**Kick-off: right-angle reducer for 4 kW motors**

Builders of conveyors, mixers and industrial doors want a compact right-angle drive that slips over the machine's own shaft. Please design a worm gear speed reducer for them. We expect to sell 3,000 a year.

**Input.** IEC 100/112 B5 motors up to 4 kW at 1,400 rpm: 250 mm flange, 180 mm centring, four M12 bolts on 215 mm, and a 28 x 60 mm shaft with an 8 mm key.

**Output.** The driven shaft is 45 mm with a 14 mm key, and runs right through a 170 mm long seat. It needs 650 N m at 30 to 40 rpm, in either direction, with up to 8 kN of side load at the mouth of the seat. In a jam the motor pulls 2.8 times its rated torque, and nothing may slip or break.

**Mounting.** Customers' frames put the output axis 147.5 mm above a flat plate that runs on under the motor. The plate has four M14 bolts at 200 x 120 mm, the 200 along the motor's axis. Other machines bolt to either side, 81 mm from the middle plane, with 180 mm centring and M12 bolts on 215 mm.

**Duty.** Indoors at about 20 °C, with dust and splashes. Steady running at 2.5 kW, or 4 kW for half the time in short cycles, with the oil below 90 °C. Bearings should last 5,000 hours at full load.

**Size.** Without the motor, at most 380 mm along the motor's axis, 280 mm along the output shaft and 450 mm high. At most 65 kg without oil, for the fitters' light hoist.

**Cost.** Aim for a works cost under 600 dollars. Copper alloys are our dearest material by weight.

**Our works.** We are an iron foundry with a machine shop. We have no thread grinder, and our gear hobber can only feed straight through.

## Design

**What 4 kW does to the gears**

At 1,400 rpm, 4 kW is 27.3 N m. A reduction of 40 gives 35 rpm. With a run-in mesh efficiency of about 0.78, the output torque is at most 27.3 x 40 x 0.78 = 850 N m. I size the gears for 1,050 N m to leave room for shocks. A jam gives 27.3 x 2.8 x 40 x 0.78 = 2,390 N m.

**One start, forty teeth**

Two starts on 80 teeth would give the same ratio. In a wheel of the same diameter the lead stays the same, so the efficiency hardly changes, but the teeth become half as thick. I choose one right-hand start and 40 teeth.

The normal module is 5 and the worm's reference diameter 54 mm. That gives a lead of 15.8 mm, a lead angle of 5.3° and a wheel of 201 mm reference diameter. The axes are 130 mm apart, which includes a profile shift of half a module.

At 1,050 N m the tooth force is 1,050 / 0.1004 = 10.5 kN. I estimate a contact pressure of 330 MPa, against about 335 MPa that good tin bronze bears at 4 m/s of sliding. A gear set scaled down to module 4 would see 1.4 times the pressure, about 460 MPa, so it is too small.

**The worm goes on top**

A worm below the wheel would lie in oil even at a low fill. But its axis would be only 147.5 - 130 = 17.5 mm above the plate, and the motor flange has a radius of 125 mm. So the worm goes above.

The oil must then stand high. The upper sight plug is 108 mm above the output axis, and the lowest thread tips are at 98 mm, so the worm dips 10 mm. This takes about 4.9 litres. A second sight plug, lower down on the other side, serves units mounted upside down.

**A one-piece case with a side door**

A case split through the shafts would put a joint across the bearing bores. I keep the housing whole, so both worm bearing seats are in one casting. The wheel enters through a 234 mm opening, 8 mm clear all round its 218 mm rim. A side cover closes the opening and carries the second output bearing. Four hardened pins keep it from turning in a jam. Their holes are reamed through cover and housing together, so the two stay a pair.

The motor flange is a separate dish. It is 250 mm across and the housing only 155 mm deep over its pads, so casting them together would complicate the mould. As a separate piece it also retains the near worm bearing.

Housing, cover and flange are grey iron, sand-cast in our own foundry. The housing parts in its middle plane, with 1.2° of draft, nominal 7 mm walls and one core. Its feet are 15 mm thick. Fins stand on both sides along the worm tunnel. The pads on top and at the far end are drilled for M14 as well.

**Bronze only where it rubs**

The cost aim decides the wheel. A solid bronze disc on a 70 mm sleeve would need about 11 kg of bronze. A ring with a 156 mm bore needs about 6 kg before its teeth are cut. The rest is a ductile iron hub, sand-cast, turned and ground.

The ring is CuSn12, turned from centrifugally cast tube. It is pressed on with 0.08 mm of interference. At 85 °C bronze outgrows iron by about 0.066 mm on this diameter, so the press fit only centres the ring. Twenty M8 screws of class 10.9 carry the torque by friction against the hub's flange. At 35 N m each pulls about 22 kN: 20 x 22 kN x 0.1 x 0.086 m = 3,800 N m. If settling takes three tenths, 2,650 N m remain.

**Cutting teeth without the usual machines**

Our hobber, feeding straight through, would leave point contact at an estimated 1,250 MPa. The teeth must wrap round the worm. A ball cutter mills them with the ring on one mandrel, in indexed positions. They have 0.35 mm of backlash and 0.06 mm of relief at their ends.

The worm is 20MnCr5, turned and threaded from bar, broached, case-hardened and ground. Without a thread grinder, we grind the flanks of the first worms in small angular steps with the flat side of a wheel. Series worms have their flanks ground outside, on a thread grinder.

**Thrust both ways**

The worm's thrust equals the wheel's tooth force, 8.5 kN behind a 4 kW motor, and it reverses with rotation. A 6306 ball bearing, rated at about 29 kN, would last (29 / 8.5)³ = 40 million turns, under 500 hours. I use taper roller bearings: a 33209 at the motor end, large enough for a journal with the motor's socket inside it, and a 31306 with a steep cone at the far end.

Towards the motor, the thrust passes through the flange spigot and six M8 screws. The other way, it passes through a shim and a circlip. At a jam it reaches 24 kN, which puts 24,000 / 346 mm² = 69 MPa on the circlip groove.

Two 6014 ball bearings carry the hub. With 8 kN at its mouth and the tooth forces added the worst way, one sees about 15.2 kN. That gives (38 / 15.2)³ = 16 million turns, or 7,400 hours at 35 rpm.

**Order of assembly**

1. Press and screw the rim to the hub, and press on the ball bearings.
2. Lay a shim in the housing and pass the wheel through the side opening.
3. Fit the cover with its shim and O-ring, press in its four pins and screw it down.
4. Screw the worm, with its near bearing, into mesh from the motor end. Fit the motor flange and its O-ring.
5. Fit the far bearing, shim and circlip. Set the worm's end play to 0.10 to 0.15 mm, and check contact and backlash.
6. Press in three lip seals and the end cap. Fit the plugs on copper rings, bond on the rating plate, fill with oil and fit the breather. Screw in the motor bolts for shipping.

**Check against the brief**

- *Speed, 30 to 40 rpm:* met, 35 rpm in either direction.
- *Torque, 650 N m:* met by calculation. With bearing, seal and churning losses the efficiency is about 0.70, so 27.3 x 40 x 0.70 = 760 N m.
- *Jam:* to be tested. The rim joint holds 2,650 N m against 2,390, a thin margin that depends on the tightening. On machines bolted to the cover's side, the jam also passes through the cover joint. Its eight M8 screws alone, even if tightened like the rim's, would hold 8 x 22 kN x 0.1 x 0.126 m = 2,200 N m, or 1,550 after settling. So four 6 mm pins carry the jam there: 2,390 / 0.124 / 4 = 4,800 N each, and 3,000 N more from the half of the tooth force that crosses the joint. That shears a pin with 7,800 / 28.3 = 276 MPa, where hardened steel bears over 700, and presses on the cover's 9 mm edge with 7,800 / (6 x 9) = 144 MPa, where grey iron bears over 500.
- *Side load, 8 kN:* met by calculation at the mouth of the hub. The nearer 6014 sees the 15.2 kN above, against a static rating of 31 kN.
- *Bearing life, 5,000 hours:* to be tested. I estimate 7,400 hours at the output and about 7,000 at the worm.
- *Oil below 90 °C:* to be tested. Steady 2.5 kW loses about 0.75 kW. I estimate that the case sheds 0.93 kW at 85 °C on a steel base in the motor fan's draught, but only 0.65 kW in still air. Half-time running at 4 kW loses 0.6 kW on average. Steady 4 kW would need forced air, and so would steady 2.5 kW wherever the motor's draught doesn't reach the case.
- *Motor, shaft, plate and side interfaces:* met. The motor flange is 250 mm with a 180 mm recess and four M12 threads on 215 mm, and the worm's socket takes the 28 x 60 mm shaft and 8 mm key. The hub is 170 mm long, with a 45 mm bore and a 14 mm keyway. The feet have 16 mm holes at 200 x 120 mm, 147.5 mm below the output axis. Both side faces lie at 81 mm, with 180 mm spigots and M12 threads on 215 mm.
- *Dust and splashes:* to be tested. Lip seals close the shaft exits; O-rings, cap and copper rings close the rest.
- *Size:* met. It is 345 mm long with the motor bolts in place, 250 mm deep, and 147.5 + 130 + 125 = 402.5 mm high, against 380, 280 and 450 mm.
- *Mass, 65 kg:* met, 55 kg without oil.
- *Works cost:* not costed. The bronze ring and our own iron castings serve it.

Tooth finishing works against the cost aim. I estimate 4.5 hours of flank grinding for each worm and 75 minutes of milling for each wheel. At 3,000 a year the worms alone would take us 13,500 hours, so the flanks of series worms are ground outside, on a thread grinder. Before series production we must still cost the reducer on that basis.

The tooth pressure has almost no margin at 1,050 N m. The worm resists back-driving at rest, but vibration can free it, so a hanging load needs its own brake. That brake belongs to the customer's machine, and the instructions in the box must call for it.

design.py (build123d, millimetres) builds the pieces and their assembly, and ends with product, the parts list, where each made piece names the folder of its shop programs. Its other words: bodies: what moves as one, the first standing still; joins: how the copies of a body hold; joints: a tree, each at 0 in the pose drawn; flexible: thin and springy; couples: gears, screws, belts and cables; order: each copy with the way it comes from, and how far; show: about six seconds of the product at work; stands: false if it is held, hung or bolted down; mounted: what a wall, door or bench holds; yearly: how many are made in a year; spec: the ratings, loads, sizes and flows of such a product; lead: screwed in along its way; fills: oil, gas, sand, potting or vacuum in a vessel, not drawn. Part 1 of 2:

FILE: design.py
"""Worm gear speed reducer, 130 between the axes, ratio 40, with a hollow output and an IEC 100/112 B5 input."""
from functools import cache
from math import asin, atan2, cos, degrees, hypot, pi, radians, sin, sqrt, tan

from build123d import *


# Gears
CENTRES = 130
MODULE, TEETH, PRESSURE_ANGLE, BACKLASH, WORM_R = 5, 40, 20, 0.35, 27  # normal module; one right-hand start
LEAD_ANGLE = degrees(asin(MODULE / (2 * WORM_R)))
LEAD = pi * MODULE / cos(radians(LEAD_ANGLE))
WHEEL_R = TEETH * LEAD / (2 * pi)
WORM_TIP_R, WORM_ROOT_R = WORM_R + MODULE, WORM_R - 1.25 * MODULE
ROOT_FLAT = LEAD / 2 - 2 * (WORM_R - WORM_ROOT_R) * tan(radians(PRESSURE_ANGLE))
CROWN = 0.06  # relief at the ends of the wheel's teeth, which lets the oil in
GAP_R, ROOT_ROUND = WORM_TIP_R + 0.3, 1.9  # where the wheel's flanks end, from the worm's axis, and the round root below

# Bearings and seals: bore, outside, width
HUB_D, BALL_OD, BALL_W = 70, 110, 20  # 6014
INPUT_D, INPUT_OD, INPUT_W = 45, 85, 32  # 33209
TAIL_D, TAIL_OD, TAIL_W = 30, 72, 20.75  # 31306, whose steep cone suits the thrust
HUB_SEAL_OD, HUB_SEAL_W = 90, 10
INPUT_SEAL_OD, INPUT_SEAL_W = 62, 8
CLIP_GROOVE_D, CLIP_GROOVE_W, CLIP_T, CAP_W = 75, 2.65, 2.5, 10  # DIN 472
WORM_SHIM_T, WHEEL_SHIM_T = 3, 1  # packs that set both end plays and centre the wheel under the worm
CORD, GROOVE_DEPTH, GROOVE_W = 3, 2.3, 4  # O-rings
PRESS, TRACK_PLAY = 0.02, 0.04  # bearings sit on m6 and in H7, and slip over the h9 seal tracks
PLUG_D, PLUG_PITCH, PLUG_L, PLUG_SEAT_D, PLUG_RING_T, PORT_DEPTH = 16, 1.5, 12, 24, 1.5, 23

# Housing: the output axis is z, the near side +z, y is up, and the mould parts at z = 0
DRAFT, STOCK, PAD_STOCK, BLEND = 1.2, 2.5, 4, 3
LEFT, RIGHT, BASE, TOP, PAD_Z, PAD_T = -145, 147.5, -147.5, 187.5, 77.5, 15
PAD_X, PAD_LOW, PAD_HIGH, RAMP, CORNER = 82, -83, 122, 8, 5  # where the corner pads end
WALL_X, WALL_LOW, WALL_HIGH, WALL_Z, WALL = 138, -141.5, 181.5, 70, 7
BULGE_R, BULGE_IN_R = 143, 134.5
BAND_PITCH, BAND_W, BAND_H = 38, 24, 1.5  # flat ribs round the outside
CHAMBER_Z, CHAMBER_LOW, CHAMBER_HIGH = 56, -66, 114
WEB_Z, SUMP_X, TUNNEL_R, TUNNEL_TAIL_R = 40, 55, 50, 44  # the tunnel narrows past the washers of M14 mounting screws
FIN_X, FIN_Y, FIN_PITCH, FIN_T, FIN_ROOT_Z, SPINE_W = 64, 136.5, 10, 5.5, 60, 28
SHORT_FINS = [(90, 101), (100, 91), (109, 81)]  # inner end and height
DRUM_R, DRUM_Z = 127, 71
MOUNT_D, MOUNT_X, MOUNT_Z, MOUNT_YS = 16, 100, 60, (-100, 140)
SIGHT_AT = (117, 57, CHAMBER_Z - 1.5)  # oil level with the worm below the wheel
LEVEL_AT = (-95, 108, 1 - WALL_Z)  # oil level with the worm on top; takes the breather with the cover or the motor up
BREATHER_AT = (-62, 182.5, 0)
DRAIN_AT = (RIGHT - 5, -122, 0)
PLATE_L, PLATE_W, PLATE_T, PLATE_R, PLATE_Y = 40, 18, 0.5, 1.5, 183.5  # rating plate, its sizes
TAIL_CUP_X = 129.5  # back of the far bearing
END_PLAY = 0.12  # shimmed to 0.10 to 0.15 cold, which the warm worm takes up
CLIP_X = TAIL_CUP_X + WORM_SHIM_T + CLIP_T + END_PLAY  # outer flank of the circlip's groove
INPUT_SEAT_X, TAIL_SEAT_X = -104, 108  # inner ends of the worm bores

# Side faces, alike on housing and cover
FACE_Z, FACE_R, SPIGOT_Z, SPIGOT_D, SPIGOT_IN_R = 81, 125, 85, 180, 84
FACE_PCD, FACE_HOLE = 215, (12, 1.75, 21, 25)  # thread, pitch, tapped and drilled depth
SCALLOPS, SCALLOP_R, LAND, SPOKE_W, POCKET_IN_R = (166, 8, 22.5), 55, 5.5, 29, 97
RECESS_Z, RIB_Z, RIB_W, BOSS_R, BOSS_FOOT_R, BOSS_Z = 74, 78, 10, 51, 54, 84
BALL_Z, BALL_BOSS_R, BALL_SHOULDER_D, BALL_RELIEF = 44, 64, 100, 3  # inner face of the output bearings
BALL_BACK, BALL_SHOULDER_Z = BALL_Z + BALL_W, BALL_Z + BALL_W + WHEEL_SHIM_T
HUB_SEAT_R, HUB_TRACK_R = (HUB_D + PRESS) / 2, (HUB_D - TRACK_PLAY) / 2

# Side cover
COVER_Z, COVER_R, OPENING_D = 62, 136, 234
COVER_FLAT, COVER_GAP, COVER_GAP_R = DRUM_R, 5, 40  # eight flats leave headroom for the foot bolts
COVER_IN_Z, COVER_IN_R, COVER_GROOVE_Z = 43, 107, 48  # the O-ring lies beyond the ends of the M12 holes
COVER_PCD, SCREW_D, SCREW_PITCH, SCREW_CLEAR, SCREW_L, SCREW_GRIP, SPOT_D = 252, 8, 1.25, 9, 20, 7.5, 16
SCREW_HOLE = (SCREW_D, SCREW_PITCH, 15, 18)
COVER_PARTING = 68
PIN_D, PIN_L, PIN_HOLE_D, PIN_HOLE = 6, 20, 5.99, 12.5  # cover pins, and their reamed holes with the depth in the housing
COVER_PLAY, FLANGE_PLAY = 0.09, 0.06  # of the centring spigots

# Motor flange (IEC 100/112 B5): z = 0 on the housing, the motor at +z
FLANGE_R, FLANGE_H, FLANGE_T, NECK_R, NECK_H, DISH_R = 125, 40, 12, 60, 7, 96
MOTOR_PCD, MOTOR_RECESS_D, MOTOR_RECESS, MOTOR_BOLT, MOTOR_BOLT_L, WASHER_T = 215, 180, 5, 12, 35, 2.5
DISH_RIB_R, DISH_RIB_W = 117, 8
FLANGE_PCD, FLANGE_SPIGOT, FLANGE_BORE, FLANGE_GROOVE_Z, SEAL_BOSS_R, SEAL_BOSS_Z = 104, 15, 74, -6, 39, 18
FLANGE_SCREW_L, FLANGE_GRIP = 25, 13

# Worm: its axis is z, z = 0 over the wheel, the motor at -z
INPUT_SHOULDER = LEFT + FLANGE_SPIGOT + INPUT_W
TAIL_SHOULDER = TAIL_CUP_X - TAIL_W
WORM_START, WORM_END, THREAD_Z, NECK_Z, CENTRE_HOLE = -178, 130, 37, 75, 6
INPUT_COLLAR_R, TAIL_COLLAR_R = 27, 19  # the tapered tail leads the worm past the wheel's throat
SOCKET_D, SOCKET_KEY_W, SOCKET_KEY_R = 28.03, 8, 17.3  # 28 F7 for the 28 j6 x 60 motor shaft, DIN 6885
SOCKET_DRILL, SOCKET_DEPTH, CHIP_ROOM, CHIP_R = 25, 62, 8, 18

# Wheel
BORE_D, KEY_W, KEY_R, KEY_ANGLE = 45.01, 14, 26.3, 190  # 45 H7, DIN 6885
RELIEF_R, RELIEF_Z = 28, 24
HUB_SHOULDER_R, DISC_R, DISC_T, HUB_PARTING = 40.5, 94, 10, 22
# The rim is a ring of centrifugally cast bronze that is pressed and screwed to the hub, and not spun onto it
RIM_BORE, RIM_PRESS, RIM_SEAT_L, RIM_LEAD_IN = 156, 0.08, 25, 1.5
RIM_SCREW_L, RIM_HOLE = 25, (SCREW_D, SCREW_PITCH, 17, 20)
RIM_W, RIM_R, RIM_CHAMFER, THROAT_R = 38, 109, 3, WORM_R - MODULE

# Hole circles: radius, count, first angle
FACE_HOLES = (FACE_PCD / 2, 8, 0)
MOTOR_BOLTS, JACKING_HOLES = (MOTOR_PCD / 2, 4, 45), (MOTOR_PCD / 2, 2, 90)
COVER_SCREWS, FLANGE_SCREWS = (COVER_PCD / 2, 8, 22.5), (FLANGE_PCD / 2, 6, 30)
COVER_JACKS, RIM_SCREWS = (123, 2, 15), (86, 20, 0)  # each rim screw lies under a tooth
COVER_PINS = (124, 4, 30)  # they carry a jam when the machine holds the reducer by its cover

# Turned profiles, as (r, z) corners
SIDE_BORE = [(BALL_OD / 2 + 2, BALL_Z - 3), (BALL_OD / 2, BALL_Z - 1), (BALL_OD / 2, BALL_SHOULDER_Z), (BALL_SHOULDER_D / 2, BALL_SHOULDER_Z),
             (BALL_SHOULDER_D / 2, BALL_BACK + BALL_RELIEF), (HUB_SEAL_OD / 2, BALL_BACK + BALL_RELIEF), (HUB_SEAL_OD / 2, BOSS_Z - 1.5), (HUB_SEAL_OD / 2 + 0.5, BOSS_Z)]
SIDE_FACE = [(BALL_BOSS_R, BOSS_Z), (BALL_BOSS_R, SPIGOT_Z), (SPIGOT_D / 2 - 0.5, SPIGOT_Z), (SPIGOT_D / 2, SPIGOT_Z - 0.5), (SPIGOT_D / 2, FACE_Z), (COVER_R, FACE_Z)]
WORM_BORE = [(INPUT_OD / 2 + 1, LEFT), (INPUT_OD / 2, LEFT + 2), (INPUT_OD / 2, INPUT_SEAT_X + 1), (TAIL_OD / 2, INPUT_SEAT_X + 1), (TAIL_OD / 2, RIGHT - 1), (TAIL_OD / 2 + 0.5, RIGHT)]
CLIP_GROOVE = [(TAIL_OD / 2 - 1, CLIP_X - CLIP_GROOVE_W), (CLIP_GROOVE_D / 2, CLIP_X - CLIP_GROOVE_W), (CLIP_GROOVE_D / 2, CLIP_X), (TAIL_OD / 2 - 1, CLIP_X)]
HUB_JOURNAL = [(HUB_SEAT_R, BALL_Z), (HUB_SEAT_R, BALL_BACK), (HUB_TRACK_R, BALL_BACK + 2), (HUB_TRACK_R, SPIGOT_Z - 2), (HUB_TRACK_R - 1, SPIGOT_Z)]
RIM_SEAT = [(RIM_BORE / 2 - 1, RIM_W / 2 - RIM_SEAT_L), ((RIM_BORE + RIM_PRESS) / 2, RIM_W / 2 - RIM_SEAT_L + 3), ((RIM_BORE + RIM_PRESS) / 2, RIM_W / 2), (DISC_R + 1, RIM_W / 2)]
COVER_BORE = [(OPENING_D / 2 + 1, -COVER_Z), (OPENING_D / 2, 2.5 - COVER_Z), (OPENING_D / 2, -RIM_W / 2)]

UP = (Align.CENTER, Align.CENTER, Align.MIN)
DOWN = (Align.CENTER, Align.CENTER, Align.MAX)
WORM_AXIS = Plane.YZ.shift_origin((0, CENTRES, 0))
SIGHT_PORT = Location(SIGHT_AT)
LEVEL_PORT = Location(LEVEL_AT, (180, 0, 0))
BREATHER_PORT = Location(BREATHER_AT, (-90, 0, 0))
DRAIN_PORT = Location(DRAIN_AT, (0, 90, 0))
PORTS = (SIGHT_PORT, LEVEL_PORT, BREATHER_PORT, DRAIN_PORT)
PLATE_SEAT = Location((0, PLATE_Y, 0), (-90, 0, 90))
COVER_SEAT = Location((0, 0, -COVER_Z), (0, 180, 0))  # turned like the cover


def polar(r, angle):
    return r * cos(radians(angle)), r * sin(radians(angle))


def tap_drill(d, pitch):
    return round(d - pitch, 1)


def turned(outline, blends=(), radius=BLEND):
    """A body of revolution about z from (r, z) corners; those listed in blends are rounded."""
    with BuildPart() as body:
        with BuildSketch(Plane.XZ) as section:
            Polygon(*outline, align=None)
            if blends:
                fillet([section.vertices().sort_by_distance(outline[k])[0] for k in blends], radius)
        revolve(axis=Axis.Z)
    return body.part


def span(x0, x1, y0, y1, radius=0):
    """A rectangle between those sides."""
    with BuildSketch() as outline:
        with Locations(((x0 + x1) / 2, (y0 + y1) / 2)):
            Rectangle(abs(x1 - x0), abs(y1 - y0))
        if radius:
            fillet(outline.vertices(), radius)
    return outline.sketch


def octagon(flat, radius=0):
    with BuildSketch() as outline:
        RegularPolygon(flat, 8, major_radius=False, rotation=22.5)
        if radius:
            fillet(outline.vertices(), radius)
    return outline.sketch


def drafted(sketch, z0, z1, edge=0, draft=DRAFT):
    """The sketch drawn from z0 to z1, narrowing by the draft, with its far edge rounded."""
    with BuildPart() as body:
        with BuildSketch(Plane.XY.offset(z0)):
            add(sketch)
        extrude(amount=abs(z1 - z0), taper=draft)
        if edge:
            fillet(body.edges().group_by(Axis.Z)[-1], edge)
    return body.part if z1 > z0 else body.part.mirror(Plane.XY.offset(z0))


def tapped(d, pitch, thread, depth):
    """A blind tapped hole down from z = 0, with the drill's point."""
    r = tap_drill(d, pitch) / 2
    return turned([(0, 0), (0, -depth - r * tan(radians(20))), (r, -depth), (r, -thread), (d / 2, -thread), (d / 2, 0)])


@cache
def side_face_casting():
    """The scalloped mounting face with its spigot, seal boss and ribs, as cast."""
    with BuildSketch() as star:
        Circle(FACE_R + 0.5)
        with PolarLocations(*SCALLOPS):
            Circle(SCALLOP_R - 0.5, mode=Mode.SUBTRACT)
    with BuildSketch() as pockets:
        Circle(FACE_R - LAND)
        Circle(POCKET_IN_R, mode=Mode.SUBTRACT)
        with PolarLocations(*SCALLOPS):
            Circle(SCALLOP_R + LAND, mode=Mode.SUBTRACT)
        with PolarLocations(*FACE_HOLES):
            Rectangle(40, SPOKE_W, mode=Mode.SUBTRACT)
        fillet(pockets.vertices(), 2.5)
    with BuildSketch() as bays:
        Circle(SPIGOT_IN_R - 1)
        Circle(BOSS_FOOT_R, mode=Mode.SUBTRACT)
        with PolarLocations(BOSS_R, 6, 30):
            Rectangle(SPIGOT_IN_R, RIB_W, mode=Mode.SUBTRACT)
        fillet(bays.vertices(), BLEND)
    with BuildPart() as face:
        add(drafted(star.sketch, DRUM_Z, FACE_Z + STOCK, draft=3))
        add(drafted(pockets.sketch, FACE_Z + STOCK, RECESS_Z + 1, 1.5, 3), mode=Mode.SUBTRACT)
        add(turned([(0, RIB_Z), (SPIGOT_D / 2 + 3, RIB_Z), (SPIGOT_D / 2 + 2, SPIGOT_Z + STOCK), (0, SPIGOT_Z + STOCK)]))
        add(turned([(BOSS_FOOT_R, RIB_Z), (SPIGOT_IN_R - 1, RIB_Z), (SPIGOT_IN_R + 0.5, SPIGOT_Z + STOCK), (BOSS_R - 1.5, SPIGOT_Z + STOCK)]), mode=Mode.SUBTRACT)
        add(drafted(bays.sketch, RIB_Z, RECESS_Z, 2, 5), mode=Mode.SUBTRACT)
    return face.part


@cache
def side_face_cuts():
    """What is machined off a side face: face, spigot, seal bore, bearing seat and eight tapped holes."""
    over = SPIGOT_Z + 2 * STOCK
    with BuildPart() as cuts:
        add(turned([(0, SIDE_BORE[0][1]), *SIDE_BORE, *SIDE_FACE, (COVER_R, over), (0, over)]))
        with Locations((0, 0, FACE_Z)), PolarLocations(*FACE_HOLES):
            add(tapped(*FACE_HOLE))
    return cuts.part


def housing_outline():
    """Walls, flat ribs and corner pads at the parting, with stock on the pads."""
    with BuildSketch() as outline:
        add(span(-WALL_X, WALL_X, WALL_LOW, WALL_HIGH))
        Circle(BULGE_R)
        add(span(-BULGE_R - 1, BULGE_R + 1, WALL_LOW, WALL_HIGH), mode=Mode.INTERSECT)
        bands = [Location((k * BAND_PITCH, y), turn) for k in (-1, 0, 1) for y, turn in ((WALL_HIGH, 0), (WALL_LOW, 180))]
        bands += [Location((s * WALL_X, k * BAND_PITCH), -90 * s) for k in (-1.5, 1.5, 2.5) for s in (-1, 1)]
        bands += [Location(polar(BULGE_R - 0.5, a), a - 90) for a in (-7, 7, 173, 187)]
        with Locations(*bands):
            Trapezoid(BAND_W + 6, 2 * BAND_H, 30)
        for x, y, end in [(x, y, end) for x in (LEFT, RIGHT) for y, end in ((TOP, PAD_HIGH), (BASE, PAD_LOW))]:
            u, v = x / abs(x), y / abs(y)
            corners = [(u * (PAD_X - 10), y - v * 10), (u * (PAD_X + PAD_STOCK), y + v * PAD_STOCK), (x - u * (CORNER + 2), y + v * PAD_STOCK),
                       (x + u * PAD_STOCK, y - v * (CORNER + 2)), (x + u * PAD_STOCK, end + v * PAD_STOCK), (x - u * 12, end - v * 12)]
            Polygon(*corners[::int(-u * v)], align=None)
    return outline.sketch


def housing_half():
    """One mould half of the housing: frame, pockets, worm tunnel and fins."""
    left, right, low, high = LEFT + PAD_T, RIGHT - PAD_T - 1, BASE + PAD_T, TOP - PAD_T + 1
    with BuildSketch() as inside:
        Circle(BULGE_IN_R)
        add(span(-BULGE_R, BULGE_R, CHAMBER_LOW, CHAMBER_HIGH), mode=Mode.INTERSECT)
        add(span(left, right, low, high))
        fillet(inside.vertices(), 4)
    with BuildSketch() as fins:
        for k in range(4):
            add(span(-FIN_X, FIN_X, FIN_Y + k * FIN_PITCH - FIN_T / 2, FIN_Y + k * FIN_PITCH + FIN_T / 2))
        for s, wall in ((-1, left + 1), (1, right - 1)):  # the grooves between the short fins end round at the walls
            add(span(wall, s * (WALL_X - 3), SHORT_FINS[0][1], SHORT_FINS[-1][1]))
            for x, y in SHORT_FINS:
                add(span(s * x, s * (WALL_X - 3), y - FIN_T / 2, y + FIN_T / 2))
        fillet(fins.vertices(), 2.2)
    tunnel = split(WORM_AXIS * Cone(TUNNEL_R, TUNNEL_TAIL_R, 2 * WALL_X - 6), Plane.XY.offset(10))
    with BuildPart() as half:
        add(drafted(housing_outline(), 0, PAD_Z))
        for plane, a, b in ((Plane.XZ, -PAD_X, PAD_X), (Plane.YZ, PAD_LOW, PAD_HIGH)):  # the walls are narrower than the pads
            with BuildSketch(plane):
                Polygon((a, PAD_Z), (a + RAMP, WALL_Z), (b - RAMP, WALL_Z), (b, PAD_Z), align=None)
            extrude(amount=2 * TOP, both=True, mode=Mode.SUBTRACT)
        add(drafted(inside.sketch, PAD_Z, WEB_Z, BLEND), mode=Mode.SUBTRACT)
        add(tunnel)
        fillet(half.edges(Select.NEW), 2.5)
        add(drafted(span(-SUMP_X, SUMP_X, low - 3, CHAMBER_LOW - 10), WEB_Z - 1, WALL_Z))
        fillet(half.edges(Select.NEW).filter_by_position(Axis.Z, 0, WALL_Z - 1), 2.5)
        add(drafted(span(-WALL_X + 2, WALL_X - 2, CHAMBER_LOW, CHAMBER_HIGH), WEB_Z - 1, CHAMBER_Z, 2))
        add(drafted(span(-FIN_X - 3, FIN_X + 3, CHAMBER_HIGH - 14, high + 4), WEB_Z - 1, FIN_ROOT_Z, 2))
        fillet(half.edges(Select.NEW), 1.5)
        add(drafted(span(-SPINE_W / 2, SPINE_W / 2, CHAMBER_HIGH, high + 3), FIN_ROOT_Z, WALL_Z - 3, 1.5))
        add(drafted(fins.sketch, CHAMBER_Z, WALL_Z - 0.5, 1.8))
        with Locations(WORM_AXIS.offset(LEFT + 10)), Locations((0, FLANGE_PCD / 2)):  # boss of a flange screw
            add(turned([(0, 0), (9, 0), (9, 19), (0, 19)], [2]))
    return half.part


@cache
def housing_casting():
    """The outside of the housing as it leaves the sand."""
    with BuildSketch() as drum:
        Circle(DRUM_R + 0.5)
        with Locations(SIGHT_AT[:2]):
            Circle(18, mode=Mode.SUBTRACT)
        fillet(drum.vertices(), 4)
    with BuildSketch() as seat:  # of the cover, run into both end walls
        add(octagon(COVER_FLAT, 20))
        Rectangle(2 * WALL_X - 6, 100)
    with BuildPart() as ends:  # round pads at both ends of the worm bore
        with Locations(WORM_AXIS.offset(-WALL_X + 3)):
            Cylinder(NECK_R, 20, align=DOWN)
        with Locations(WORM_AXIS.offset(WALL_X - 3)):
            Cylinder(TUNNEL_R, 20, align=UP)
        envelope = drafted(span(LEFT - PAD_STOCK, RIGHT + PAD_STOCK, BASE, TOP + PAD_STOCK), 0, PAD_Z)
        add(envelope + envelope.mirror(Plane.XY), mode=Mode.INTERSECT)
    with BuildPart() as casting:
        add(housing_half())
        mirror(about=Plane.XY)
        add(ends.part)
        add(drafted(drum.sketch, WEB_Z, DRUM_Z, 1))
        add(side_face_casting())
        with Locations(LEVEL_PORT):
            add(turned([(0, WEB_Z - WALL_Z), (19, WEB_Z - WALL_Z), (18, 2), (0, 2)]))
        with Locations(Plane(BREATHER_AT, z_dir=(0, 1, 0))):
            add(turned([(0, -4), (18, -4), (15, 2), (0, 2.5)]))
        with Locations(Plane((0, PLATE_Y, 0), x_dir=(0, 0, 1), z_dir=(0, 1, 0))):
            Box(PLATE_L + 2, PLATE_W + 1, 4)
        add(drafted(seat.sketch, -WEB_Z, -COVER_Z - STOCK))
    return casting.part


@cache
def housing_room():
    """The cored room for gears and oil, with stock in its bores."""
    x, low, high = WALL_X - WALL, WALL_LOW + WALL + 1, WALL_HIGH - WALL - 1
    with BuildSketch() as chamber:
        Circle(OPENING_D / 2 + 1)
        add(span(-x, x, CHAMBER_LOW + WALL, CHAMBER_HIGH - WALL))
        add(span(-FIN_X + 5, FIN_X - 5, 0, high))
        fillet(chamber.vertices(), 8)
    with BuildPart() as room:
        add(drafted(span(-x + 0.5, x - 0.5, low, CENTRES, 8), 0, WEB_Z - WALL, BLEND))
        add(drafted(chamber.sketch, 0, CHAMBER_Z - WALL, BLEND))
        mirror(about=Plane.XY)
        with Locations(LEVEL_AT[:2]):  # pocket behind the level port
            Cone(10, 11, CHAMBER_Z - WALL, align=DOWN)
        with Locations((0, 0, 1 - COVER_IN_Z)):  # collar round the cover's spigot
            Cone(OPENING_D / 2 + WALL, OPENING_D / 2 + 4, WALL + 1, align=DOWN, mode=Mode.SUBTRACT)
        with Locations(WORM_AXIS):
            Cone(TUNNEL_R - WALL + 0.5, TUNNEL_TAIL_R - WALL, 2 * x - 10)
            for s, seat, r in ((-1, INPUT_SEAT_X, NECK_R + 1), (1, TAIL_SEAT_X, TUNNEL_R)):  # bosses of the worm bearings
                add(turned([(0, seat), (r, seat), (r, s * WALL_X), (0, s * WALL_X)], [1]), mode=Mode.SUBTRACT)
            Cylinder(INPUT_OD / 2 - STOCK, -LEFT + 10, align=DOWN)
            Cylinder(TAIL_OD / 2 - STOCK, RIGHT + 10, align=UP)
        with PolarLocations(*COVER_SCREWS):  # bosses of the cover screws
            add(turned([(0, 2 - WEB_Z), (0, -COVER_Z), (11.5, -COVER_Z), (11, 2 - WEB_Z)], [3]), mode=Mode.SUBTRACT)
        with Locations(COVER_SEAT), PolarLocations(*COVER_PINS):  # bosses of the cover pins
            Cone(PIN_D / 2 + 5, PIN_D / 2 + 5.5, PIN_HOLE + WALL, align=DOWN, mode=Mode.SUBTRACT)
        with Locations(SIGHT_PORT, BREATHER_PORT):  # bosses for the whole thread of the plugs
            Cylinder(PLUG_D / 2 + 6, PLUG_L, align=DOWN, mode=Mode.SUBTRACT)
        Cylinder(OPENING_D / 2 - 2 * STOCK, PAD_Z, align=DOWN)
        with Locations((0, 0, BALL_Z - 2)):
            Cylinder(BALL_BOSS_R + 5, BALL_W, align=UP, mode=Mode.SUBTRACT)
        add(bearing_room())
    return room.part


@cache
def bearing_room():
    """The cast hollow inside a side face, between the bosses of the bearing and of the tapped holes, and the rough bore."""
    floor, mouth, shoulder, seal = RECESS_Z - WALL, BALL_Z - 2, BALL_SHOULDER_Z - STOCK, HUB_SEAL_OD / 2 - 3
    boss = FACE_Z - FACE_HOLE[3] - WALL + 1
    with BuildPart() as room:
        add(turned([(0, 0), (COVER_IN_R + 2, 0), (COVER_IN_R - 1, floor), (BALL_BOSS_R + 1, floor), (BALL_BOSS_R, mouth), (BALL_OD / 2 - 2, mouth),
                    (BALL_OD / 2 - 3, shoulder), (seal + 0.5, shoulder), (seal, COVER_PARTING), (seal + 0.8, SPIGOT_Z + 5), (0, SPIGOT_Z + 5)], [2, 3, 4, 6]))
        with PolarLocations(FACE_PCD / 2 - 2, 8):
            add(turned([(0, boss), (10, boss), (11, floor), (0, floor)], [1]), mode=Mode.SUBTRACT)
    return room.part


def make_housing():
    with BuildPart() as housing:
        add(housing_casting())
        add(housing_room(), mode=Mode.SUBTRACT)
        extrude(span(LEFT, RIGHT, BASE, TOP), 2 * PAD_Z, both=True, mode=Mode.INTERSECT)  # machined pads
        add(side_face_cuts(), mode=Mode.SUBTRACT)
        with BuildSketch(Plane.XY.offset(-COVER_Z)):
            add(octagon(COVER_FLAT + COVER_GAP, COVER_GAP_R))
        extrude(amount=COVER_Z - PAD_Z, mode=Mode.SUBTRACT)
        add(turned([(0, -COVER_Z), *COVER_BORE, (0, -RIM_W / 2)]), mode=Mode.SUBTRACT)
        with Locations(WORM_AXIS):
            add(turned([(0, LEFT), *WORM_BORE, (0, RIGHT)]) + turned(CLIP_GROOVE), mode=Mode.SUBTRACT)
        with Locations(WORM_AXIS.offset(LEFT)), PolarLocations(*FLANGE_SCREWS):
            add(tapped(*SCREW_HOLE), rotation=(180, 0, 0), mode=Mode.SUBTRACT)
        with Locations(COVER_SEAT), PolarLocations(*COVER_PINS):  # reamed together with the cover
            Cylinder(PIN_HOLE_D / 2, PIN_HOLE, align=DOWN, mode=Mode.SUBTRACT)
        with Locations((0, 0, -COVER_Z)), PolarLocations(*COVER_SCREWS):
            add(tapped(*SCREW_HOLE), rotation=(180, 0, 0), mode=Mode.SUBTRACT)
        with Locations(Plane.ZX.offset(BASE), Plane.ZX.offset(TOP)), GridLocations(2 * MOUNT_Z, 2 * MOUNT_X, 2, 2):
            Cylinder(MOUNT_D / 2, 2 * PAD_T + 4, mode=Mode.SUBTRACT)
        with Locations(Plane.YZ.offset(RIGHT)), Locations(*[(y, s * MOUNT_Z) for y in MOUNT_YS for s in (-1, 1)]):
            Cylinder(MOUNT_D / 2, 2 * PAD_T + 6, mode=Mode.SUBTRACT)
        with Locations(*PORTS):
            Cylinder(PLUG_SEAT_D / 2, 15, align=UP, mode=Mode.SUBTRACT)
            Cylinder(PLUG_D / 2, PORT_DEPTH, align=DOWN, mode=Mode.SUBTRACT)
        with Locations(PLATE_SEAT):
            Box(PLATE_L + 10, PLATE_W + 10, 5, align=UP, mode=Mode.SUBTRACT)
    return housing.part


def spigot(d, play, root, tip, groove):
    """The (r, z) corners of a centring spigot that points to -z, from its tip to its root, with an O-ring groove."""
    r, floor = (d - play) / 2, d / 2 - GROOVE_DEPTH
    return [(r - 1, tip), (r, tip + 1), (r, groove - GROOVE_W / 2), (floor, groove - GROOVE_W / 2), (floor, groove + GROOVE_W / 2), (r, groove + GROOVE_W / 2), (r, root)]


def cover_casting():
    joint, tip = COVER_Z - STOCK, COVER_IN_Z - STOCK
    with BuildPart() as casting:
        for z in (joint, DRUM_Z):
            add(drafted(octagon(COVER_FLAT), COVER_PARTING, z))
        add(turned([(0, tip), (OPENING_D / 2 + 2, tip), (OPENING_D / 2 + STOCK, joint), (FACE_R, joint), (FACE_R, COVER_Z), (0, COVER_Z)], [2]))
        add(side_face_casting())
        add(bearing_room(), mode=Mode.SUBTRACT)
    return casting.part


def make_side_cover():
    with BuildPart() as cover:
        add(cover_casting())
        add(turned([(0, 0), (BALL_BOSS_R + 5, 0), (BALL_BOSS_R + 5, COVER_IN_Z), *spigot(OPENING_D, COVER_PLAY, COVER_Z, COVER_IN_Z, COVER_GROOVE_Z),
                    (COVER_R, COVER_Z), (COVER_R, 2 * FACE_Z), (0, 2 * FACE_Z)]), mode=Mode.INTERSECT)
        add(side_face_cuts(), mode=Mode.SUBTRACT)
        with Locations((0, 0, DRUM_Z)), PolarLocations(*COVER_SCREWS):
            CounterBoreHole(SCREW_CLEAR / 2, SPOT_D / 2, DRUM_Z - COVER_Z - SCREW_GRIP)
        with Locations((0, 0, DRUM_Z)), PolarLocations(*COVER_PINS):  # reamed together with the housing
            Hole(PIN_HOLE_D / 2)
        with Locations((0, 0, DRUM_Z)), PolarLocations(*COVER_JACKS):  # two of the cover's screws jack it off
            Hole(SCREW_D / 2)
    return cover.part


def flange_dish():
    """The cast hollow of the motor flange, with its rough bore."""
    face, tip, floor, bore = FLANGE_H + STOCK, -FLANGE_SPIGOT - STOCK, FLANGE_GRIP + 1.5, INPUT_SEAL_OD / 2 - 5
    return turned([(0, face), (0, tip), (FLANGE_BORE / 2 - 2, tip), (FLANGE_BORE / 2 - STOCK, -STOCK), (bore - 1, -STOCK), (bore, SEAL_BOSS_Z + STOCK), (SEAL_BOSS_R, SEAL_BOSS_Z + STOCK),
                   (SEAL_BOSS_R + 1, floor), (NECK_R - 2, floor), (MOTOR_RECESS_D / 2 - 3, FLANGE_H - 8), (MOTOR_RECESS_D / 2 - 2, face)], [7, 8, 9])


def flange_casting():
    back, face, tip = FLANGE_H - FLANGE_T, FLANGE_H + STOCK, -FLANGE_SPIGOT - STOCK
    with BuildPart() as rib:
        add(drafted(span(NECK_R - 5, DISH_RIB_R + 5, -DISH_RIB_W / 2, DISH_RIB_W / 2), back + 3, NECK_H - 3, draft=3))
        split(bisect_by=Plane((DISH_RIB_R, 0, back), z_dir=(NECK_H + 0.5 - back, 0, DISH_RIB_R - NECK_R)))
        fillet(rib.faces().sort_by(Axis.Z)[0].edges().sort_by(SortBy.LENGTH)[-2:], 1)
    with BuildPart() as casting:
        add(turned([(0, tip), (INPUT_OD / 2 + 2, tip), (INPUT_OD / 2 + STOCK, -STOCK), (NECK_R - 0.3, -STOCK), (NECK_R, NECK_H),
                    (DISH_R, back), (FLANGE_R + 2, back), (FLANGE_R + STOCK, FLANGE_H), (FLANGE_R + 2.3, face), (0, face)], [2, 4, 5]))
        with PolarLocations(0, 6):
            add(rib.part)
        add(flange_dish(), mode=Mode.SUBTRACT)
    return casting.part


def make_motor_flange():
    seal, back = SEAL_BOSS_Z - INPUT_SEAL_W - 1, FLANGE_H - FLANGE_T
    with BuildPart() as flange:
        add(flange_casting())
        add(turned([(FLANGE_BORE / 2, -FLANGE_SPIGOT), *spigot(INPUT_OD, FLANGE_PLAY, 0, -FLANGE_SPIGOT, FLANGE_GROOVE_Z), (FLANGE_R - 1, 0),
                    (FLANGE_R - 1, back), (FLANGE_R, back + 1), (FLANGE_R, FLANGE_H - 1), (FLANGE_R - 1, FLANGE_H),
                    (MOTOR_RECESS_D / 2 + 0.5, FLANGE_H), (MOTOR_RECESS_D / 2, FLANGE_H - 0.5), (MOTOR_RECESS_D / 2, FLANGE_H - MOTOR_RECESS), (SEAL_BOSS_R + 5, FLANGE_H - MOTOR_RECESS),
                    (SEAL_BOSS_R + 5, SEAL_BOSS_Z), (INPUT_SEAL_OD / 2 + 0.4, SEAL_BOSS_Z), (INPUT_SEAL_OD / 2, SEAL_BOSS_Z - 1), (INPUT_SEAL_OD / 2, seal),
                    (INPUT_SEAL_OD / 2 - 3, seal), (INPUT_SEAL_OD / 2 - 3, 0), (FLANGE_BORE / 2, 0)]), mode=Mode.INTERSECT)
        with Locations((0, 0, FLANGE_H)):
            with PolarLocations(*MOTOR_BOLTS):
                Hole(MOTOR_BOLT / 2)
            with PolarLocations(*JACKING_HOLES):  # for screws that jack the motor off
                Hole(SCREW_D / 2)
            with PolarLocations(*FLANGE_SCREWS):
                CounterBoreHole(SCREW_CLEAR / 2, SPOT_D / 2, FLANGE_H - FLANGE_GRIP)
    return flange.part


def worm_journals(stock=0):
    """The (r, z) corners of the input and the tail journal, each from its end to the rim of its shoulder."""
    track, seat, tail = (INPUT_D - TRACK_PLAY) / 2 + stock, (INPUT_D + PRESS) / 2 + stock, (TAIL_D + PRESS) / 2 + stock
    front, back = INPUT_SHOULDER - stock, TAIL_SHOULDER + stock
    return ([(track - 1.5, WORM_START), (track, WORM_START + 4), (track, front - INPUT_W - 2), (seat, front - INPUT_W), (seat, front - 0.7), (seat + 0.7, front), (INPUT_COLLAR_R, front)],
            [(tail - 1, WORM_END), (tail, WORM_END - 1), (tail, back + 0.7), (tail + 0.7, back), (TAIL_COLLAR_R, back)])


def worm_waist():
    """The (r, z) corners between the shoulders, from the motor end; the necks let the thread run out."""
    neck, foot = WORM_ROOT_R - 0.25, THREAD_Z + 23
    return [(INPUT_COLLAR_R, INPUT_SHOULDER + 12), (neck, -NECK_Z), (neck, -foot), (WORM_TIP_R, -THREAD_Z),
            (WORM_TIP_R, THREAD_Z), (neck, foot), (neck, NECK_Z), (TAIL_COLLAR_R, TAIL_SHOULDER - 12)]


def make_worm():
    front, tail = worm_journals()
    wide = ROOT_FLAT / 2 + (WORM_TIP_R + 1 - WORM_ROOT_R) * tan(radians(PRESSURE_ANGLE))
    with BuildPart() as gap:  # one turn of the thread's gap
        with BuildLine():
            Helix(LEAD, LEAD, WORM_R)
        with BuildSketch(Plane.XZ):
            Polygon((WORM_ROOT_R, -ROOT_FLAT / 2), (WORM_TIP_R + 1, -wide), (WORM_TIP_R + 1, wide), (WORM_ROOT_R, ROOT_FLAT / 2), align=None)
        sweep(is_frenet=True)
    with BuildPart() as worm:
        add(turned([(0, WORM_START), *front, *worm_waist(), *tail[::-1], (CENTRE_HOLE * tan(radians(30)), WORM_END), (0, WORM_END - CENTRE_HOLE)]), rotation=(0, 0, 90))
        for k in range(-4, 4):
            add(Pos(0, 0, k * LEAD) * gap.part, mode=Mode.SUBTRACT)
        floor = WORM_START + SOCKET_DEPTH
        add(turned([(0, WORM_START), (SOCKET_D / 2 + 1, WORM_START), (SOCKET_D / 2, WORM_START + 1), (SOCKET_D / 2, floor - CHIP_ROOM),
                    (CHIP_R, floor - CHIP_ROOM), (CHIP_R, floor - 2), (SOCKET_DRILL / 2, floor - 2), (SOCKET_DRILL / 2, floor),
                    (0, floor + SOCKET_DRILL / 2 * tan(radians(20)))]), mode=Mode.SUBTRACT)
        with Locations((0, 0, WORM_START)):
            Box(SOCKET_KEY_R, SOCKET_KEY_W, SOCKET_DEPTH - CHIP_ROOM / 2, align=(Align.MIN, Align.CENTER, Align.MIN), mode=Mode.SUBTRACT)
    return worm.part


def hub_core(end):
    """The cored bore; its wider middle stays as cast."""
    r = BORE_D / 2 - 3
    return turned([(0, -end), (r, -end), (r, -RELIEF_Z - 8), (RELIEF_R, -RELIEF_Z), (RELIEF_R, RELIEF_Z), (r, RELIEF_Z + 8), (r, end), (0, end)], [3, 4])


def hub_casting():
    end, web, tip, seat = SPIGOT_Z + STOCK, HUB_PARTING - DISC_T / 2, RIM_W / 2 - RIM_SEAT_L, RIM_BORE / 2
    front, back = RIM_W / 2 - STOCK, RIM_W / 2 + DISC_T + STOCK
    journal = [(HUB_SHOULDER_R - 0.5, BALL_Z + STOCK), (HUB_D / 2 + 3, BALL_Z + 2 * STOCK), (HUB_D / 2 + 2, end), (0, end)]
    disc = [(HUB_SHOULDER_R + 1, web), (seat - WALL - 1, web), (seat - WALL, tip), (seat + 2, tip), (seat + STOCK, front), (DISC_R - 0.3, front), (DISC_R, HUB_PARTING),
            (DISC_R - 0.3, back), (seat, back), (seat - 4, web + DISC_T), (HUB_SHOULDER_R, web + DISC_T)]
    return turned([*disc, *journal, *[(r, -z) for r, z in journal[::-1]]], [0, 1, 4, 9, 10], 4)


def make_wheel_hub():
    back = RIM_W / 2 + DISC_T
    end = [(HUB_SHOULDER_R + 5, BALL_Z), *HUB_JOURNAL, (BORE_D / 2 + 1, SPIGOT_Z), (BORE_D / 2, SPIGOT_Z - 1)]
    with BuildPart() as hub:
        add(hub_casting())
        add(turned([(RIM_SEAT[0][0], -BALL_Z), *RIM_SEAT, (DISC_R + 1, back), (HUB_SHOULDER_R + 5, back), *end, *[(r, -z) for r, z in end[:0:-1]]]), mode=Mode.INTERSECT)
        with Locations((0, 0, back)), PolarLocations(*RIM_SCREWS):
            Hole(SCREW_CLEAR / 2)
        add(hub_core(SPIGOT_Z), mode=Mode.SUBTRACT)
        Box(KEY_R, KEY_W, 2 * SPIGOT_Z, align=(Align.MIN, Align.CENTER, Align.CENTER), mode=Mode.SUBTRACT)
    return hub.part


def wheel_flank(x, z, side):
    """The point of a tooth gap that the worm's flank touches, x from the wheel's axis and z from its middle plane."""
    h, slope, screw = CENTRES - x, tan(radians(PRESSURE_ANGLE)), LEAD / (2 * pi)
    r = hypot(h, z)
    half = LEAD / 4 - (r - WORM_R) * slope + BACKLASH / 2 + CROWN * (2 * z / RIM_W) ** 2
    touch = (WHEEL_R - x) / (side * slope * h / r + screw * z / r ** 2)
    roll = (touch - side * half - screw * atan2(z, h)) / WHEEL_R
    return polar(hypot(x, touch), degrees(atan2(touch, x) - roll))


def tooth_gap():
    """It wraps round the worm, so that the teeth bear across their width."""
    with BuildPart() as gap:
        for z in [(RIM_W / 2 + 0.5) * k / 5 for k in range(-5, 6)]:
            root = CENTRES - sqrt(GAP_R ** 2 - z ** 2)
            reach = ROOT_ROUND * GAP_R / (CENTRES - root)
            with BuildSketch(Plane.XY.offset(z)):
                with BuildLine() as outline:
                    for side in (-1, 1):
                        Spline(*[wheel_flank(root + (RIM_R - 1 - root) * k / 5, z, side) for k in range(6)])
                    a, b = outline.edges().sort_by(Axis.Y)
                    Bezier(a @ 0, a @ 0 - (a % 0) * reach, b @ 0 - (b % 0) * reach, b @ 0)
                    Line(a @ 1, b @ 1)
                make_face()
        loft()
    return gap.part


def make_wheel_rim():
    side = RIM_W / 2
    half = [(RIM_R, side - RIM_CHAMFER), (RIM_R - RIM_CHAMFER, side), (RIM_BORE / 2 + RIM_LEAD_IN, side), (RIM_BORE / 2, side - RIM_LEAD_IN)]
    with BuildPart() as rim:
        add(turned([*half, *[(r, -z) for r, z in half[::-1]]]))
        with Locations((0, 0, side)), PolarLocations(*RIM_SCREWS):
            add(tapped(*RIM_HOLE), mode=Mode.SUBTRACT)
        Torus(CENTRES, THROAT_R, mode=Mode.SUBTRACT)
        with PolarLocations(0, TEETH, 180 / TEETH):
            add(tooth_gap(), mode=Mode.SUBTRACT)
    return rim.part


def make_rating_plate():
    with BuildPart() as plate:
        with BuildSketch():
            RectangleRounded(PLATE_L, PLATE_W, PLATE_R)
        extrude(amount=PLATE_T)
    return plate.part


# Bought parts

def make_ring(bore, outside, width):
    with BuildPart() as ring:
        Cylinder(outside / 2, width, align=UP)
        Hole(bore / 2)
    return ring.part


def make_taper_bearing(bore, outside, width, cone_w, cup_w, roller, count, lean):
    """Cup and cone: the cup's back lies on z = 0, the cone's on z = width."""
    middle = (bore + outside) / 4
    slope, half = tan(radians(lean)), roller / 2 / cos(radians(lean))

    def race(z, side):
        return middle + (z - width / 2) * slope + side * half + 0.05, z

    cup = turned([race(0, 1), (outside / 2, 0), (outside / 2, cup_w), race(cup_w, 1)], [1], 1.5)
    rib = race(width - 3, -1)[0] + 2.5
    with BuildPart() as cone:
        add(turned([(bore / 2, width - cone_w), race(width - cone_w, -1), race(width - 3, -1), (rib, width - 3), (rib, width), (bore / 2, width)], [5], 1.5))
        with PolarLocations(middle, count), Locations(Location((0, 0, width / 2), (0, lean, 0))):
            Cylinder(roller / 2, 0.6 * cone_w)
    return cup, cone.part


def make_shaft_seal(bore, outside, width):
    """Type A: the air side lies on z = 0."""
    r, h = bore / 2, (outside - bore) / 2
    recess = [(0.38, 0), (0.4, 0.04), (0.76, 0.04), (0.78, 0)]
    case = [(0.93, 0), (1, 0.1), (1, 0.9), (0.93, 1), (0.76, 1), (0.72, 0.95), (0.72, 0.28)]
    lip = [(0.3, 0.28), (0.25, 0.42), (0.4, 0.62), (0.36, 0.88), (0.3, 0.95), (0.23, 0.95), (0, 0.72), (0.2, 0.28), (0.22, 0)]
    return turned([(r + a * h, b * width) for a, b in recess + case] + [(r + a * width, b * width) for a, b in lip])


def make_closing_cap():
    r = TAIL_OD / 2
    return turned([(0, 0), (r - 0.5, 0), (r, 0.5), (r, CAP_W - 1), (r - 0.5, CAP_W), (r - 2.5, CAP_W), (r - 2.5, 2), (0, 2)])


def make_o_ring(bore):
    with BuildPart() as ring:
        Torus((bore + CORD) / 2, CORD / 2)
    return ring.part


def make_circlip():
    r = CLIP_GROOVE_D / 2
    with BuildPart() as clip:
        with BuildSketch():
            Circle(r)
            with Locations((0, -1.3)):
                Circle(r - 5.1, mode=Mode.SUBTRACT)
            with Locations((-8, 6 - r), (8, 6 - r)):
                Circle(3.2)
                Circle(1.5, mode=Mode.SUBTRACT)
            Rectangle(10, 2 * r, align=(Align.CENTER, Align.MAX), mode=Mode.SUBTRACT)
        extrude(amount=CLIP_T)
    return clip.part


def plug_body(collar):
    r = PLUG_D / 2
    return turned([(0, -PLUG_L), (r - 1, -PLUG_L), (r, 1 - PLUG_L), (r, 0), (10.5, 0), (10.5, collar - 0.5), (10, collar), (0, collar)])


def make_screw_plug(vented=False):
    """DIN 908; the breather has a vent in the floor of its socket."""
    with BuildPart() as plug:
        add(plug_body(3))
        with BuildSketch(Plane.XY.offset(3)):
            RegularPolygon(4, 6, major_radius=False)
        extrude(amount=-7.5, mode=Mode.SUBTRACT)
        if vented:
            Hole(1)
    return plug.part


def make_sight_plug():
    with BuildPart() as plug:
        add(plug_body(1.5))
        add(hexagon_head(19, 7))
        with Locations((0, 0, 7)):
            CounterBoreHole(5.5, 6.5, 3)
    return plug.part


def make_sight_window():
    return turned([(0, 4), (6.5, 4), (6.5, 6.5), (0, 6.5)])


def hexagon_head(flats, height):
    with BuildPart() as head:
        with BuildSketch():
            RegularPolygon(flats / 2, 6, major_radius=False)
        extrude(amount=height)
        Cone(flats / 2 - 0.3 + 1.73 * height, flats / 2 - 0.3, height, align=UP, mode=Mode.INTERSECT)
    return head.part


def shank(d, length):
    return turned([(0, -length), (d / 2 - 0.6, -length), (d / 2, 0.6 - length), (d / 2, 0), (0, 0)])


def make_motor_bolt():
    return hexagon_head(18, 7.5) + shank(MOTOR_BOLT, MOTOR_BOLT_L)


def make_spring_washer():
    with BuildPart() as washer:
        add(make_ring(12.2, 21.1, WASHER_T))
        Box(MOTOR_BOLT, 1, 10, align=(Align.MIN, Align.CENTER, Align.CENTER), mode=Mode.SUBTRACT)
    return washer.part


def make_cap_screw(length):
    with BuildPart() as screw:
        Cylinder(6.5, SCREW_D, align=UP)
        chamfer(screw.edges().sort_by(Axis.Z)[-1], 0.7)
        add(shank(SCREW_D, length))
        with BuildSketch(Plane.XY.offset(SCREW_D)):
            RegularPolygon(3, 6, major_radius=False)
        extrude(amount=-4.4, mode=Mode.SUBTRACT)
    return screw.part

if __name__ == "__main__":
    case = Location((0, 0, -BASE), (90, 0, 0))
    flip = Rot(0, 180, 0)
    sides = [case, case * flip]
    wheel = case * Rot(0, 0, KEY_ANGLE)
    line = Location((0, 0, CENTRES - BASE), (0, 90, 0))
    flange = line * Pos(0, 0, LEFT) * flip
    input_seat = line * Pos(0, 0, LEFT + FLANGE_SPIGOT)
    tail_seat = line * Pos(0, 0, TAIL_CUP_X)
    bolts = [flange * Pos(0, 0, FLANGE_H) * at for at in PolarLocations(*MOTOR_BOLTS)]
    on_ring = Pos(0, 0, PLUG_RING_T)
    input_cup, input_cone = make_taper_bearing(INPUT_D, INPUT_OD, INPUT_W, 32, 25, 9.4, 19, 13)
    tail_cup, tail_cone = make_taper_bearing(TAIL_D, TAIL_OD, TAIL_W, 19, 14, 9.4, 14, 25)
    assembly = Compound(children=[
        case * make_housing(),  # Housing-1
        case * flip * make_side_cover(),  # Side cover-1
        flange * make_motor_flange(),  # Motor flange-1
        line * Rot(0, 0, TEETH * (KEY_ANGLE - 90)) * make_worm(),  # Worm-1
        wheel * make_wheel_hub(),  # Wheel hub-1
        wheel * make_wheel_rim(),  # Wheel rim-1
        case * PLATE_SEAT * make_rating_plate(),  # Rating plate-1
        *[side * Pos(0, 0, BALL_Z) * make_ring(HUB_D, 82.8, BALL_W) for side in sides],  # Output bearing inner ring
        *[side * Pos(0, 0, BALL_Z) * make_ring(83.3, BALL_OD, BALL_W) for side in sides],  # Output bearing outer ring
        *[side * Pos(0, 0, BALL_BACK) * make_ring(90, BALL_OD - 0.2, WHEEL_SHIM_T) for side in sides],  # Output shim ring
        input_seat * input_cup,  # Input bearing outer ring-1
        input_seat * input_cone,  # Input bearing inner ring-1
        tail_seat * flip * tail_cup,  # Tail bearing outer ring-1
        tail_seat * flip * tail_cone,  # Tail bearing inner ring-1
        tail_seat * make_ring(62, TAIL_OD - 0.2, WORM_SHIM_T),  # Shim ring-1
        tail_seat * Pos(0, 0, WORM_SHIM_T) * make_circlip(),  # Circlip-1
        line * Pos(0, 0, RIGHT - 1) * flip * make_closing_cap(),  # Closing cap-1
        *[side * Pos(0, 0, BOSS_Z - 1) * flip * make_shaft_seal(HUB_D, HUB_SEAL_OD, HUB_SEAL_W) for side in sides],  # Output seal
        flange * Pos(0, 0, SEAL_BOSS_Z - 1) * flip * make_shaft_seal(INPUT_D, INPUT_SEAL_OD, INPUT_SEAL_W),  # Input seal-1
        case * flip * Pos(0, 0, COVER_GROOVE_Z) * make_o_ring(229),  # Cover O-ring-1
        flange * Pos(0, 0, FLANGE_GROOVE_Z) * make_o_ring(80),  # Flange O-ring-1
        *[case * flip * Pos(0, 0, COVER_Z + SCREW_GRIP) * at * make_cap_screw(SCREW_L) for at in PolarLocations(*COVER_SCREWS)],  # Cover screw
        *[case * flip * Pos(0, 0, DRUM_Z) * at * shank(PIN_D, PIN_L) for at in PolarLocations(*COVER_PINS)],  # Cover pin
        *[flange * Pos(0, 0, FLANGE_GRIP) * at * make_cap_screw(FLANGE_SCREW_L) for at in PolarLocations(*FLANGE_SCREWS)],  # Flange screw
        *[wheel * Pos(0, 0, RIM_W / 2 + DISC_T) * at * make_cap_screw(RIM_SCREW_L) for at in PolarLocations(*RIM_SCREWS)],  # Rim screw
        *[at * make_ring(13, 24, WASHER_T) for at in bolts],  # Washer
        *[at * Pos(0, 0, WASHER_T) * make_spring_washer() for at in bolts],  # Spring washer
        *[at * Pos(0, 0, 2 * WASHER_T) * make_motor_bolt() for at in bolts],  # Motor bolt
        *[case * port * make_ring(16.2, 20, PLUG_RING_T) for port in PORTS],  # Sealing ring
        *[case * port * on_ring * make_sight_plug() for port in (SIGHT_PORT, LEVEL_PORT)],  # Sight plug
        *[case * port * on_ring * make_sight_window() for port in (SIGHT_PORT, LEVEL_PORT)],  # Sight window
        case * BREATHER_PORT * on_ring * make_screw_plug(vented=True),  # Breather-1
        case * DRAIN_PORT * on_ring * make_screw_plug(),  # Drain plug-1
    ])


def copies(name, count):
    return [f"{name}-{k + 1}" for k in range(count)]


def put(names, way, travel=40):
    return {"put": names, "from": way, "travel": travel}


BLUE = "#1558b8 paint"
RACE = {"material": "bearing steel 100Cr6", "finish": "ground steel"}
NITRILE = {"material": "rubber NBR", "finish": "black rubber"}
PLUG = {"material": "mild steel S235", "finish": "zinc steel", "grams": 22,
        "threads": [{"male": True, "d": PLUG_D, "pitch": PLUG_PITCH, "from": [0, 0, 0], "to": [0, 0, -PLUG_L]}]}
MOTOR_END, TAIL_END, NEAR, FAR, ABOVE = [-1, 0, 0], [1, 0, 0], [0, -1, 0], [0, 1, 0], [0, 0, 1]

product = {
    "name": "Worm gear speed reducer",
    "yearly": 3000,
    "pieces": {
        "Housing": {"folder": "housing", "material": "cast iron", "finish": BLUE},
        "Side cover": {"folder": "side_cover", "material": "cast iron", "finish": BLUE},
        "Motor flange": {"folder": "motor_flange", "material": "cast iron", "finish": BLUE},
        "Worm": {"folder": "worm", "material": "case-hardening steel 20MnCr5", "finish": "ground steel"},
        "Wheel hub": {"folder": "wheel_hub", "material": "ductile iron", "finish": "ground steel"},  # bare iron, ground where it shows
        "Wheel rim": {"folder": "wheel_rim", "material": "bronze CuSn12", "finish": "bronze"},
        "Rating plate": {"folder": "rating_plate", "material": "aluminium 5052-H32", "finish": "aluminium"},
        "Output bearing inner ring": {"bought": "BEARING 6014"},
        "Output bearing outer ring": {"bought": "BEARING 6014"},
        "Input bearing outer ring": {"bought": "taper roller bearing 33209, 45 x 85 x 32", **RACE, "grams": 270},
        "Input bearing inner ring": {"bought": "taper roller bearing 33209, 45 x 85 x 32", **RACE, "grams": 520},
        "Tail bearing outer ring": {"bought": "taper roller bearing 31306, 30 x 72 x 20.75", **RACE, "grams": 140},
        "Tail bearing inner ring": {"bought": "taper roller bearing 31306, 30 x 72 x 20.75", **RACE, "grams": 250},
        "Shim ring": {"bought": "bearing shim ring 62 x 72 x 3, steel", "material": "spring steel", "finish": "steel", "grams": 24},
        "Output shim ring": {"bought": "shim ring 90 x 110 x 1, steel, DIN 988", "material": "spring steel", "finish": "steel", "grams": 24},
        "Circlip": {"bought": "bore circlip DIN 472 72 x 2.5, groove 75 x 2.65", "material": "spring steel", "finish": "blackened steel", "grams": 20, "flexible": True},
        "Closing cap": {"bought": "end cap seal 72 x 10, nbr on steel", **NITRILE, "grams": 45},
        "Output seal": {"bought": "rotary shaft seal 70 x 90 x 10, type A, nbr", **NITRILE, "grams": 55},
        "Input seal": {"bought": "rotary shaft seal 45 x 62 x 8, type A, nbr", **NITRILE, "grams": 25},
        "Cover O-ring": {"bought": "ORING 229x3", **NITRILE},
        "Flange O-ring": {"bought": "ORING 80x3", **NITRILE},
        "Cover screw": {"bought": "ISO4762 M8x20", "finish": "zinc steel"},
        "Cover pin": {"bought": "parallel pin ISO 8734, 6 x 20, hardened steel", **RACE, "grams": 4.4},
        "Flange screw": {"bought": "ISO4762 M8x25", "finish": "zinc steel"},
        "Rim screw": {"bought": "ISO4762 M8x25 10.9", "finish": "zinc steel"},
        "Washer": {"bought": "ISO7089 M12"},
        "Spring washer": {"bought": "spring lock washer M12, DIN 127 B, 12.2 x 21.1 x 2.5", "material": "spring steel", "finish": "zinc steel", "grams": 4},
        "Motor bolt": {"bought": "ISO4017 M12x35", "finish": "zinc steel"},
        "Sealing ring": {"bought": "flat sealing ring DIN 7603 16 x 20 x 1.5, copper, for M16", "material": "copper", "finish": "copper", "grams": 1.5},
        "Sight plug": {"bought": "oil sight plug M16x1.5, hexagon 19", **PLUG},
        "Sight window": {"bought": "oil sight plug M16x1.5, hexagon 19", "material": "glass", "finish": "clear", "grams": 1},
        "Breather": {"bought": "breather plug M16x1.5 with filter, hexagon socket 8", **PLUG},
        "Drain plug": {"bought": "screw plug DIN908 M16x1.5, steel, hexagon socket 8", **PLUG},
    },
    "bodies": {
        "case": ["Housing-1"],
        "worm": ["Worm-1", "Input bearing inner ring-1", "Tail bearing inner ring-1"],
        "wheel": ["Wheel hub-1", "Wheel rim-1", *copies("Rim screw", RIM_SCREWS[1]), *copies("Output bearing inner ring", 2)],
    },
    "joins": [
        ["Wheel rim-1", "Wheel hub-1", "press"],
        *[[ring, "Wheel hub-1", "press"] for ring in copies("Output bearing inner ring", 2)],
        ["Input bearing inner ring-1", "Worm-1", "press"],
        ["Tail bearing inner ring-1", "Worm-1", "press"],
        *[[pin, part, "press"] for pin in copies("Cover pin", COVER_PINS[1]) for part in ("Housing-1", "Side cover-1")],
        # Seals and cap are sold 0.3 over their bores, the lips 1.5 under their tracks; they are drawn as they sit
        ["Output seal-1", "Housing-1", "press"],
        ["Output seal-2", "Side cover-1", "press"],
        ["Input seal-1", "Motor flange-1", "press"],
        ["Closing cap-1", "Housing-1", "press"],
        ["Rating plate-1", "Housing-1", "glue"],
    ],
    "joints": [
        {"name": "input", "type": "hinge", "on": "case", "moves": "worm", "at": [0, 0, CENTRES - BASE], "axis": TAIL_END},
        {"name": "output", "type": "hinge", "on": "case", "moves": "wheel", "at": [0, 0, -BASE], "axis": NEAR},
    ],
    "couples": [{"follows": "output", "drive": "input", "ratio": 1 / TEETH, "between": ["Wheel rim-1", "Worm-1"]}],
